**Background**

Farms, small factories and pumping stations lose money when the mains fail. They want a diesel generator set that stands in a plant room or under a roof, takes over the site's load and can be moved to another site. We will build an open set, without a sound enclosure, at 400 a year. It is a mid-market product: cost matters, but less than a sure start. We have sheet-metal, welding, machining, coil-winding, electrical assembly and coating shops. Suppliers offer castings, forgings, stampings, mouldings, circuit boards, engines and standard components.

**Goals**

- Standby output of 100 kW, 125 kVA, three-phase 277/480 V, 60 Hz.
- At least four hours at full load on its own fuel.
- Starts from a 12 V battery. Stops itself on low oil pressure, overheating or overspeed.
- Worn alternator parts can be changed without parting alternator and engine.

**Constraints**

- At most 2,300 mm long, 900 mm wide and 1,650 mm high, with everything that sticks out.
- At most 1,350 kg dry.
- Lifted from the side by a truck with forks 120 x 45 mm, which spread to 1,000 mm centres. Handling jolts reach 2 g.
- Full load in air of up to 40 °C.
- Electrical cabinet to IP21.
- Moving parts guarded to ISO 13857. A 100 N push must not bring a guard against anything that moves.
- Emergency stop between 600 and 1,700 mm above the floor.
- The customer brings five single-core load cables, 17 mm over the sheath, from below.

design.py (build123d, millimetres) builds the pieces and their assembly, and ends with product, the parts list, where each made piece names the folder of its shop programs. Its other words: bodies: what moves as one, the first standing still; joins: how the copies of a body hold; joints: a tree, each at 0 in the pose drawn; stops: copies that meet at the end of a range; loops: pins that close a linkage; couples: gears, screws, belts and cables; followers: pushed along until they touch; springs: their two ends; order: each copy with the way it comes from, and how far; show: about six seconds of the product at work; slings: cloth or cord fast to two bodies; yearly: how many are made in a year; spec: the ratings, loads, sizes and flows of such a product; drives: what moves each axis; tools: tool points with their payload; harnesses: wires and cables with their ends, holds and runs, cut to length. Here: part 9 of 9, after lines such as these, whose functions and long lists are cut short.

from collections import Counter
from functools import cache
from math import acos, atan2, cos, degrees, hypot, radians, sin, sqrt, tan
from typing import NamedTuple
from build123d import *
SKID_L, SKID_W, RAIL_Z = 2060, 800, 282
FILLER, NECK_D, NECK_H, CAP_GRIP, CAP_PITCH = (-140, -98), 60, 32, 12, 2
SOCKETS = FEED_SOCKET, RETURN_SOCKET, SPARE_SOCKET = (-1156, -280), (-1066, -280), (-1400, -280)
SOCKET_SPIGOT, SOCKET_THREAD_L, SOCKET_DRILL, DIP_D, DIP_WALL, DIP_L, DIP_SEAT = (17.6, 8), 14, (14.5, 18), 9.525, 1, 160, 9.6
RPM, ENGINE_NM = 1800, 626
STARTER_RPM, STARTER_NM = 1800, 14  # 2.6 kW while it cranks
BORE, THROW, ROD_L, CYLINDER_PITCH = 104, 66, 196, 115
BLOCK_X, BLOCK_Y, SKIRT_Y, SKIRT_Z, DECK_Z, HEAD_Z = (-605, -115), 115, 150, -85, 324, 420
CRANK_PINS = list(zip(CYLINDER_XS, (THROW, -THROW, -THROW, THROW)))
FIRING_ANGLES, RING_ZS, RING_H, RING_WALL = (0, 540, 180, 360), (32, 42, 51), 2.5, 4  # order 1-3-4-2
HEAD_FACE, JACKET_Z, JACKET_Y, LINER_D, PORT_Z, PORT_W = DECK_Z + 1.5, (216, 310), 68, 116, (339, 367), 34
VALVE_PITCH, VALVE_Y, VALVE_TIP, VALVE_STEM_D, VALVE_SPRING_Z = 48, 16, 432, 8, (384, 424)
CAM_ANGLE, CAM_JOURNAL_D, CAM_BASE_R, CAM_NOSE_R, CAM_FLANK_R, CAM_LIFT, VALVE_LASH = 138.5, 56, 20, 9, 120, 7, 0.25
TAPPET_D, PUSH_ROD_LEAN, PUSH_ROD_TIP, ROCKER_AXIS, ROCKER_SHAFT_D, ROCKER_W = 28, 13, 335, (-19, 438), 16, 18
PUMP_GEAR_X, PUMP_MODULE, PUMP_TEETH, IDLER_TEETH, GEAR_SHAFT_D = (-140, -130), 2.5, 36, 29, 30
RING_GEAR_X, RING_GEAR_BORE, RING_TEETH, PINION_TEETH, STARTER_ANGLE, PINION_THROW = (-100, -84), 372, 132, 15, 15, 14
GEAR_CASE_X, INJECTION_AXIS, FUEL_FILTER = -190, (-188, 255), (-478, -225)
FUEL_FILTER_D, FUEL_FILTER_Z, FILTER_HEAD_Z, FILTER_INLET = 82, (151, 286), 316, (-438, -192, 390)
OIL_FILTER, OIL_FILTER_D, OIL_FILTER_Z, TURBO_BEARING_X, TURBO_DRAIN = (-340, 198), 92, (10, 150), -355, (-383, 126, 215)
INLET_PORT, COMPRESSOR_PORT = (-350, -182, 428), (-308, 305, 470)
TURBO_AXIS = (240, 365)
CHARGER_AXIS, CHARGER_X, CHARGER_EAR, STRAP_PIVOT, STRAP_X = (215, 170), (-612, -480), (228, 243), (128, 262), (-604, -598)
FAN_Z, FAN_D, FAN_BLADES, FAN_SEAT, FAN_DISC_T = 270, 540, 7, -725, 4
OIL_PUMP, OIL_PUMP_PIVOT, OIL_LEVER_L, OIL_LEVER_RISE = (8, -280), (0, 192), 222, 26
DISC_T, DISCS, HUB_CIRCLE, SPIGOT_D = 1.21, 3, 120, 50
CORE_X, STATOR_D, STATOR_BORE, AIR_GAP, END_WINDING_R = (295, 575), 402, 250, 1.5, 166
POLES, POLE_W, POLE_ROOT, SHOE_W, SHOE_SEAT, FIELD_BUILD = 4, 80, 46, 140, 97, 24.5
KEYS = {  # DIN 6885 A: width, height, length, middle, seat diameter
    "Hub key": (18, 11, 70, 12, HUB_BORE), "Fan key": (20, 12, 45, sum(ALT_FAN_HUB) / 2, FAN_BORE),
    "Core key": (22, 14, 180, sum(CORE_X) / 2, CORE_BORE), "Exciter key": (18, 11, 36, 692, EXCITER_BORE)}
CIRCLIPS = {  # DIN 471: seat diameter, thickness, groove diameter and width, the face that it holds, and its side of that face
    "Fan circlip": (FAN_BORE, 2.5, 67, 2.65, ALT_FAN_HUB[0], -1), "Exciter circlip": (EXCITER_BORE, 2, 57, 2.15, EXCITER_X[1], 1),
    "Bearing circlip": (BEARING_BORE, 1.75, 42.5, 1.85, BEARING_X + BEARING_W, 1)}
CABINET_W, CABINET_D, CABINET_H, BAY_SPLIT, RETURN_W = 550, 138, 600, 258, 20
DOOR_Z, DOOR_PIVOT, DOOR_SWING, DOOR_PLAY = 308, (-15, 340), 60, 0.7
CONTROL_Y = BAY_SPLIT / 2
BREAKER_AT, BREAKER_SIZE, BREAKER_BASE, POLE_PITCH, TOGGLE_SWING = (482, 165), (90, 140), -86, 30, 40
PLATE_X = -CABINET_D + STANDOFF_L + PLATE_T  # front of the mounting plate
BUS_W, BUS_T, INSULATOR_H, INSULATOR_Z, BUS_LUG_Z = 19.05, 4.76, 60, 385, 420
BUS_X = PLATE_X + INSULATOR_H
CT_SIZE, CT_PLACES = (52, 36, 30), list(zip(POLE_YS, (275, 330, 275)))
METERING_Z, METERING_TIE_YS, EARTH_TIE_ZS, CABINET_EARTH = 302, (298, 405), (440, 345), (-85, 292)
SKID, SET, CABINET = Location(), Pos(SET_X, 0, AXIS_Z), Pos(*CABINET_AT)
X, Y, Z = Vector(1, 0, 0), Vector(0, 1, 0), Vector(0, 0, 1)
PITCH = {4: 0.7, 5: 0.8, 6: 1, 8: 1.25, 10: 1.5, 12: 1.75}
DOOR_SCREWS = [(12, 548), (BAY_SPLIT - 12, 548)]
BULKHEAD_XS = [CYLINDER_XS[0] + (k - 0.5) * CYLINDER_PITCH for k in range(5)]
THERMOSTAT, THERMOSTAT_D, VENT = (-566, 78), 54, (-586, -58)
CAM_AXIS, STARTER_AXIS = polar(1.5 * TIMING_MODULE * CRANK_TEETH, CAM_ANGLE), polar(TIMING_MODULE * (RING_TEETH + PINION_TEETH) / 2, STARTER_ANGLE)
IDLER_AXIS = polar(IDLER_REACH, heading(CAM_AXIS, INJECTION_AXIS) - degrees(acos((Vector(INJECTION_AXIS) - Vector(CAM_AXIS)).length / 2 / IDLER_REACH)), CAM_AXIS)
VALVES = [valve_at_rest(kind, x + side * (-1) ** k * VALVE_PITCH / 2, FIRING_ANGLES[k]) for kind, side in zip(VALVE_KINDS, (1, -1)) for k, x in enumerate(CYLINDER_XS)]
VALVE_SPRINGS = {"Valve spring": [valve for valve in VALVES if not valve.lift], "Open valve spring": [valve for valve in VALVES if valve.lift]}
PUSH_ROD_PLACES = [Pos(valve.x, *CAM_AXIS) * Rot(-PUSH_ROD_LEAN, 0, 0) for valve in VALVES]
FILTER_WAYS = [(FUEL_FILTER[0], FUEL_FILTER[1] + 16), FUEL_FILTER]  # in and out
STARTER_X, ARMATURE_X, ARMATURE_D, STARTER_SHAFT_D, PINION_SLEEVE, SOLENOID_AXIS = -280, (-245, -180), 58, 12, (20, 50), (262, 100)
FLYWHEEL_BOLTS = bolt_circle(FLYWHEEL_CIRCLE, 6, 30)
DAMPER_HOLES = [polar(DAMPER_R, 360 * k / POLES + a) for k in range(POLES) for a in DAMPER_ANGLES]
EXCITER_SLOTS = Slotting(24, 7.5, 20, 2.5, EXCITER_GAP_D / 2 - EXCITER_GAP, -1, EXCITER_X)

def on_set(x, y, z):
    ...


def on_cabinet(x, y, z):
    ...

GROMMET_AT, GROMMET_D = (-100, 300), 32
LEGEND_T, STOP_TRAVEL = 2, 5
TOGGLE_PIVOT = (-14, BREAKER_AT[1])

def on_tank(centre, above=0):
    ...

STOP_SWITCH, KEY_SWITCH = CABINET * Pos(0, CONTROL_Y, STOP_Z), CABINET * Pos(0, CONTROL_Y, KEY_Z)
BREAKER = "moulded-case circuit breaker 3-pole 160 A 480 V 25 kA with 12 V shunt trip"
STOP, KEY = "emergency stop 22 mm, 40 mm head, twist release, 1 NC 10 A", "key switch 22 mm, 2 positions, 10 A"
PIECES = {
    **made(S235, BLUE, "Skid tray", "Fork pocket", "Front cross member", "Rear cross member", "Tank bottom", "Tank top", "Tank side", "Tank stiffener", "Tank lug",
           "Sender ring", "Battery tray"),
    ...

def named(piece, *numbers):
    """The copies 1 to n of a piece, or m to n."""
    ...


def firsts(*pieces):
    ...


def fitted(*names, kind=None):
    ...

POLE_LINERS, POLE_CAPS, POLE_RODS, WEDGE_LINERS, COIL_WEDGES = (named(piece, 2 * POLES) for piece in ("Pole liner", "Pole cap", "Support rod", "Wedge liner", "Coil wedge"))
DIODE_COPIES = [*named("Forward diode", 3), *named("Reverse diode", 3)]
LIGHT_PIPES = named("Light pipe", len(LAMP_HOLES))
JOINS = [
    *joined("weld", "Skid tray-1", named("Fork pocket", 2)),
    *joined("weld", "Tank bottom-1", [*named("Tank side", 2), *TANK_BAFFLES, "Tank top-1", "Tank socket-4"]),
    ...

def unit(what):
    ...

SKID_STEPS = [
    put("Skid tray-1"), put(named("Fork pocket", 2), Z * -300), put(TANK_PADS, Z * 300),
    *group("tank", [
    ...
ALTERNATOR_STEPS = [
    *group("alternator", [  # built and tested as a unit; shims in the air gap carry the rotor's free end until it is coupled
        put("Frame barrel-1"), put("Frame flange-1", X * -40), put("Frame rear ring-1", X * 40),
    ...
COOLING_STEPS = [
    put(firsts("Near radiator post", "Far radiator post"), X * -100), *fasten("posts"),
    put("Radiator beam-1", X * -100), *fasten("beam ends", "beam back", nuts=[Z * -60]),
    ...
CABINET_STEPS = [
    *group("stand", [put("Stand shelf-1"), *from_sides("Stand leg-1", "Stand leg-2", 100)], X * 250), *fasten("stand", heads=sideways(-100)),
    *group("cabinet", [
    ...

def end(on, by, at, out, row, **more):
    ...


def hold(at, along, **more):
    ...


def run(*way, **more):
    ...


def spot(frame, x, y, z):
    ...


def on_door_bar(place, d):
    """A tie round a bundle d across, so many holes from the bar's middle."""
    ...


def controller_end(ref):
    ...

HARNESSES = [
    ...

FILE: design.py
    {"name": "Controller currents", "after": "Pin clip-1",
     "ends": {"controller": controller_end("J3"), "trip": end("Breaker-1", "lead", on_cabinet(BREAKER_BASE + 12, BREAKER_AT[0] - BREAKER_SIZE[0] / 2, BREAKER_AT[1] + 28), -Y, Z, pitch=4),
              **{f"CT{k}": end(f"Current transformer-{k}", "lead", on_cabinet(BUS_X + (BUS_T - CT_SIZE[0]) / 2, *at), -X, Z, pitch=6) for k, at in enumerate(CT_PLACES, 1)}},
     "holds": {"door": on_door_bar(3.5, 10), **{f"tie {k}": hold(on_cabinet(PLATE_X + 5.5, y, METERING_Z), Y, tie="Mounting plate-1") for k, y in enumerate(METERING_TIE_YS, 1)}},
     "runs": [run("controller", 78, "door"), run("door", 235, on_cabinet(GROMMET_AT[0], BAY_SPLIT, GROMMET_AT[1]), "tie 1", 108, "tie 2", cover="spiral"),
              *[run("tie 2", length, name) for name, length in (("trip", 149), ("CT1", 75), ("CT2", 105), ("CT3", 135))]],
     "wires": [[net, f"{name}.{pin}", f"controller.{2 * k + pin}", f"1.5 mm2 {colour} flex", 3.75 if k else 2] for k, name in enumerate(("trip", "CT1", "CT2", "CT3"))
               for pin, net, colour in ((1, name.upper(), "white"), (2, "GND", "black"))]},
]


# ---------------------------------------------------------------- Motion

def joint(name, kind, on, at, axis, **more):
    return {"name": name, "type": kind, "on": on, "moves": name, "at": list(at), "axis": list(axis), **more}


CYLINDERS = list(enumerate(CRANK_PINS, 1))
VALVE_TRAINS = list(enumerate(zip(VALVES, [*named("Inlet valve", 4), *named("Exhaust valve", 4)]), 1))
DOOR_SCREW_TURNS, CRANKING = 13, 180

BODIES = {
    "frame": ["Skid tray-1"],
    "rotor": [*firsts("Crankshaft", "Crank gear", "Flywheel", "Ring gear", "Rotor shaft", *KEYS, *CIRCLIPS, "Drive hub", "Disc clamp ring", "Alternator fan", "Rotor core", "Exciter rotor core", "Exciter winding",
                      "Rectifier disc", "Varistor", "Bearing inner ring"), *named("Drive disc", DISCS), *named("Damper plate", 2), *named("Damper bar", len(DAMPER_HOLES)),
              *named("Flywheel bolt", len(FLYWHEEL_BOLTS)), *named("Field coil", POLES), *POLE_LINERS, *POLE_CAPS, *POLE_RODS, *WEDGE_LINERS, *COIL_WEDGES,
              *named("Exciter slot liner", EXCITER_SLOTS.count), *named("Exciter slot wedge", EXCITER_SLOTS.count),
              *named("Rectifier spacer", 2), *named("Diode plate", 2), *DIODE_COPIES, *fitted("hub", "discs", "rectifier", "field terminals", "varistor")],
    **{f"rod {k}": [f"Connecting rod-{k}", f"Rod cap-{k}", f"Rod shells-{k}"] for k, _ in CYLINDERS},
    **{f"piston {k}": [f"Piston-{k}", f"Piston pin-{k}", *named("Piston ring", k * len(RING_ZS))[-len(RING_ZS):]] for k, _ in CYLINDERS},
    "camshaft": firsts("Camshaft", "Cam gear", "Cam pinion"),
    "idler": ["Idler gear-1"],
    "injection pump": firsts("Injection gear", "Injection rotor"),
    **{f"{body} {k}": [copy] for k, (_, valve) in VALVE_TRAINS for body, copy in (("push rod", f"Push rod-{k}"), ("rocker", f"Rocker-{k}"), ("valve", valve))},
    "turbo": ["Turbo rotor-1"],
    "starter": ["Starter armature-1"],
    "pinion": ["Starter pinion-1"],
    "fan": [*firsts("Fan hub", "Water impeller", "Cooling fan"), *fitted("fan")],
    "charger": firsts("Charger pulley", "Charger rotor"),
    "door": [*firsts("Controller door", "Door seal", "Controller bezel", "Bezel gasket", "Display window", "Keypad", "Controller board", "Display", "Controller back",
                     "Key legend", "Key switch"), "Switch nut-2", "Cable bar-5", *LIGHT_PIPES, *fitted("controller board", "controller back", "door earth", "door straps")],
    **{f"door screw {k}": [copy] for k, copy in enumerate(fitted("door", kind="Screw"), 1)},
    "key": ["Switch key-1"],
    "stop": ["Stop button-1"],
    "breaker": ["Breaker toggle-1"],
    "oil pump": ["Oil pump lever-1"],
    "filler cap": ["Filler cap-1"],
}

JOINTS = [
    joint("rotor", "hinge", "frame", on_set(BULKHEAD_XS[-1], 0, 0), X),
    *[joint(f"rod {k}", "hinge", "rotor", on_set(x, 0, z), X) for k, (x, z) in CYLINDERS],
    *[joint(f"piston {k}", "slide", "frame", on_set(x, 0, z + ROD_L), Z) for k, (x, z) in CYLINDERS],
    *[joint(name, "hinge", "frame", on_set(PUMP_GEAR_X[0], *axis), X) for name, axis in (("camshaft", CAM_AXIS), ("idler", IDLER_AXIS), ("injection pump", INJECTION_AXIS))],
    *[joint(f"push rod {k}", "slide", "frame", spot(SET * place, 0, 0, 50), place.z_axis.direction, range=[-0.5 - valve.rise, CAM_LIFT - valve.rise])
      for (k, (valve, _)), place in zip(VALVE_TRAINS, PUSH_ROD_PLACES)],
    *[joint(f"rocker {k}", "hinge", "frame", on_set(valve.x, *ROCKER_AXIS), -X, range=[-2 - valve.tilt, 18 - valve.tilt]) for k, (valve, _) in VALVE_TRAINS],
    *[joint(f"valve {k}", "slide", "frame", on_set(valve.x, VALVE_Y, PORT_Z[1]), -Z, range=[-valve.lift, 10 - valve.lift]) for k, (valve, _) in VALVE_TRAINS],
    joint("turbo", "hinge", "frame", on_set(TURBO_BEARING_X, *TURBO_AXIS), X, holds_by="load"),
    joint("starter", "hinge", "frame", on_set(ARMATURE_X[1], *STARTER_AXIS), X),
    joint("pinion", "slide", "starter", on_set(BLOCK_X[1], *STARTER_AXIS), X, range=[0, PINION_THROW], holds_by=firsts("Starter", "Starter pinion")),  # its solenoid and spring
    joint("fan", "hinge", "frame", on_set(BLOCK_X[0], 0, FAN_Z), X),
    joint("charger", "hinge", "frame", on_set(BLOCK_X[0], *CHARGER_AXIS), X),
    *[joint(f"door screw {k}", "screw", "frame", on_cabinet(0, *centre), X, pitch=PITCH[5], range=[0, 360 * DOOR_SCREW_TURNS], comes_out=True) for k, centre in enumerate(DOOR_SCREWS, 1)],
    joint("door", "hinge", "frame", on_cabinet(DOOR_PIVOT[0], CONTROL_Y, DOOR_PIVOT[1]), Y, range=[0, DOOR_SWING], holds_by="hand",
          after={f"door screw {k}": 360 * DOOR_SCREW_TURNS for k in (1, 2)}),
    joint("key", "hinge", "door", KEY_SWITCH.position, -X, range=[0, 90], holds_by=unit(KEY)),
    joint("stop", "slide", "frame", STOP_SWITCH.position, -X, range=[0, STOP_TRAVEL], holds_by=unit(STOP)),
    joint("breaker", "hinge", "frame", on_cabinet(TOGGLE_PIVOT[0], *BREAKER_AT), Y, range=[0, TOGGLE_SWING], holds_by=unit(BREAKER)),
    joint("oil pump", "hinge", "frame", on_set(OIL_PUMP_PIVOT[0], OIL_PUMP[1] - 36, OIL_PUMP_PIVOT[1]), Y, range=[0, 35], holds_by=firsts("Oil pump", "Oil pump lever")),
    joint("filler cap", "screw", "frame", on_tank(FILLER, NECK_H).position, Z, pitch=CAP_PITCH, range=[0, 360 * CAP_GRIP / CAP_PITCH], comes_out=True),
]

FLOWS = [  # medium, bar, clear bore (in the cores, of one of many tubes; simplified), from, to
    ("diesel", 0.3, 5, on_tank(FEED_SOCKET, 5 - DIP_L).position, on_set(*FILTER_WAYS[0], FILTER_HEAD_Z - 10)),
    ("diesel", 0.3, 5, on_set(*FILTER_WAYS[1], FILTER_HEAD_Z - 10), on_tank(RETURN_SOCKET, 5 - DIP_L).position),
    ("water", 1, 2, on_set(*THERMOSTAT, HEAD_Z + 20), on_set(-585, 262, 20)),
    ("air", 1.5, 2, on_set(*COMPRESSOR_PORT) - Z * 15, on_set(*INLET_PORT) - Z * 20)]

product = {
    "name": "Open skid diesel generator set",
    "yearly": 400,
    "pieces": PIECES,
    "bodies": BODIES,
    "joins": JOINS,
    "joints": JOINTS,
    "stops": [{"joint": "door", "at": 0, "between": firsts("Controller door", "Control box")},
              {"joint": "door", "at": DOOR_SWING, "between": firsts("Controller door", "Stop stud")},
              {"joint": "stop", "at": STOP_TRAVEL, "between": firsts("Stop button", "Stop switch")}],
    "slings": [[strap, "frame", "door"] for strap in named("Check strap", 2)],
    "loops": [{"between": [f"rod {k}", f"piston {k}"], "at": list(on_set(x, 0, z + ROD_L)), "axis": list(X)} for k, (x, z) in CYLINDERS],
    "couples": [{"follows": "fan", "drive": "rotor", "between": firsts("Fan hub", "Crankshaft"), "belt": "Fan belt-1"},
                {"follows": "charger", "drive": "rotor", "between": firsts("Charger pulley", "Crankshaft"), "belt": "Fan belt-1"},
                {"follows": "camshaft", "drive": "rotor", "ratio": -0.5, "between": firsts("Cam gear", "Crank gear")},
                {"follows": "idler", "drive": "camshaft", "ratio": -PUMP_TEETH / IDLER_TEETH, "between": firsts("Idler gear", "Cam pinion")},
                {"follows": "injection pump", "drive": "idler", "ratio": -IDLER_TEETH / PUMP_TEETH, "between": firsts("Injection gear", "Idler gear")}],
    "followers": [{"joint": f"{body} {k}", "between": pair, "toward": -1} for k, (_, valve) in VALVE_TRAINS
                  for body, pair in (("push rod", [f"Push rod-{k}", "Camshaft-1"]), ("rocker", [f"Rocker-{k}", f"Push rod-{k}"]), ("valve", [valve, f"Rocker-{k}"]))],
    "springs": [{"copy": f"{name}-{k}", "from": ["frame", list(on_set(valve.x, VALVE_Y, VALVE_SPRING_Z[0]))],
                 "to": [f"valve {VALVES.index(valve) + 1}", list(on_set(valve.x, VALVE_Y, VALVE_SPRING_Z[1] - valve.lift))]}
                for name, valves in VALVE_SPRINGS.items() for k, valve in enumerate(valves, 1)],
    "drives": [{"joint": "rotor", "by": firsts("Engine block", "Crankshaft"), "rated": ENGINE_NM, "peak": 1.1 * ENGINE_NM, "speed": 6 * RPM, "brake": False},
               {"joint": "starter", "by": firsts("Starter", "Starter armature"), "rated": STARTER_NM, "peak": 2 * STARTER_NM, "speed": 6 * STARTER_RPM, "brake": False}],
    "tools": [{"on": "Rotor shaft-1", "at": list(on_set(sum(CORE_X) / 2, 0, 0)), "payload_kg": 0}],
    "order": [*SKID_STEPS, *ALTERNATOR_STEPS, *COOLING_STEPS, *CABINET_STEPS],
    "harnesses": HARNESSES,
    "show": [{"move": {"key": 90, "pinion": PINION_THROW}, "seconds": 0.5},
             {"move": {"rotor": CRANKING, "starter": -CRANKING * RING_TEETH / PINION_TEETH}, "seconds": 0.8, "steady": True}, {"move": {"pinion": 0}, "seconds": 0.1},
             {"move": {"rotor": 1440, "turbo": 7200}, "seconds": 3.4, "steady": True},
             {"move": {"breaker": TOGGLE_SWING, "stop": STOP_TRAVEL}, "seconds": 0.6}, {"move": {"oil pump": 35}, "seconds": 0.8}],
    "spec": {
        "size": [SKID_L, SKID_W, 1460],
        "grams": 1196000,
        "volts": 480, "amps": 150, "hz": 60, "ka": 25, "watts": 100000, "watts_lost": 8700, "rpm": RPM, "cooling": "IC01", "ip": "IP21",
        "flows": [{"of": medium, "bar": bar, "in": list(inlet), "out": list(outlet), "bore": bore} for medium, bar, bore, inlet, outlet in FLOWS],
        "loads": [{"joint": "rotor", "newton_metres": ENGINE_NM}],
        "mates": [["Flywheel housing-1", "SAE housing 3"], ["Fan housing-1", "SAE adaptor 3"], ["Flywheel-1", "SAE flywheel 11.5"], ["Drive disc-1", "SAE disc 11.5"],
                  ["DIN rail-1", "DIN rail"], ["Control breaker-1", "DIN foot"], ["Control panel-1", "22 mm hole"], ["Breaker box-1", "gland hole M50"],
                  ["Gland plate-1", "gland hole M25"], ["Battery-1", "battery post +"]],
    },
}
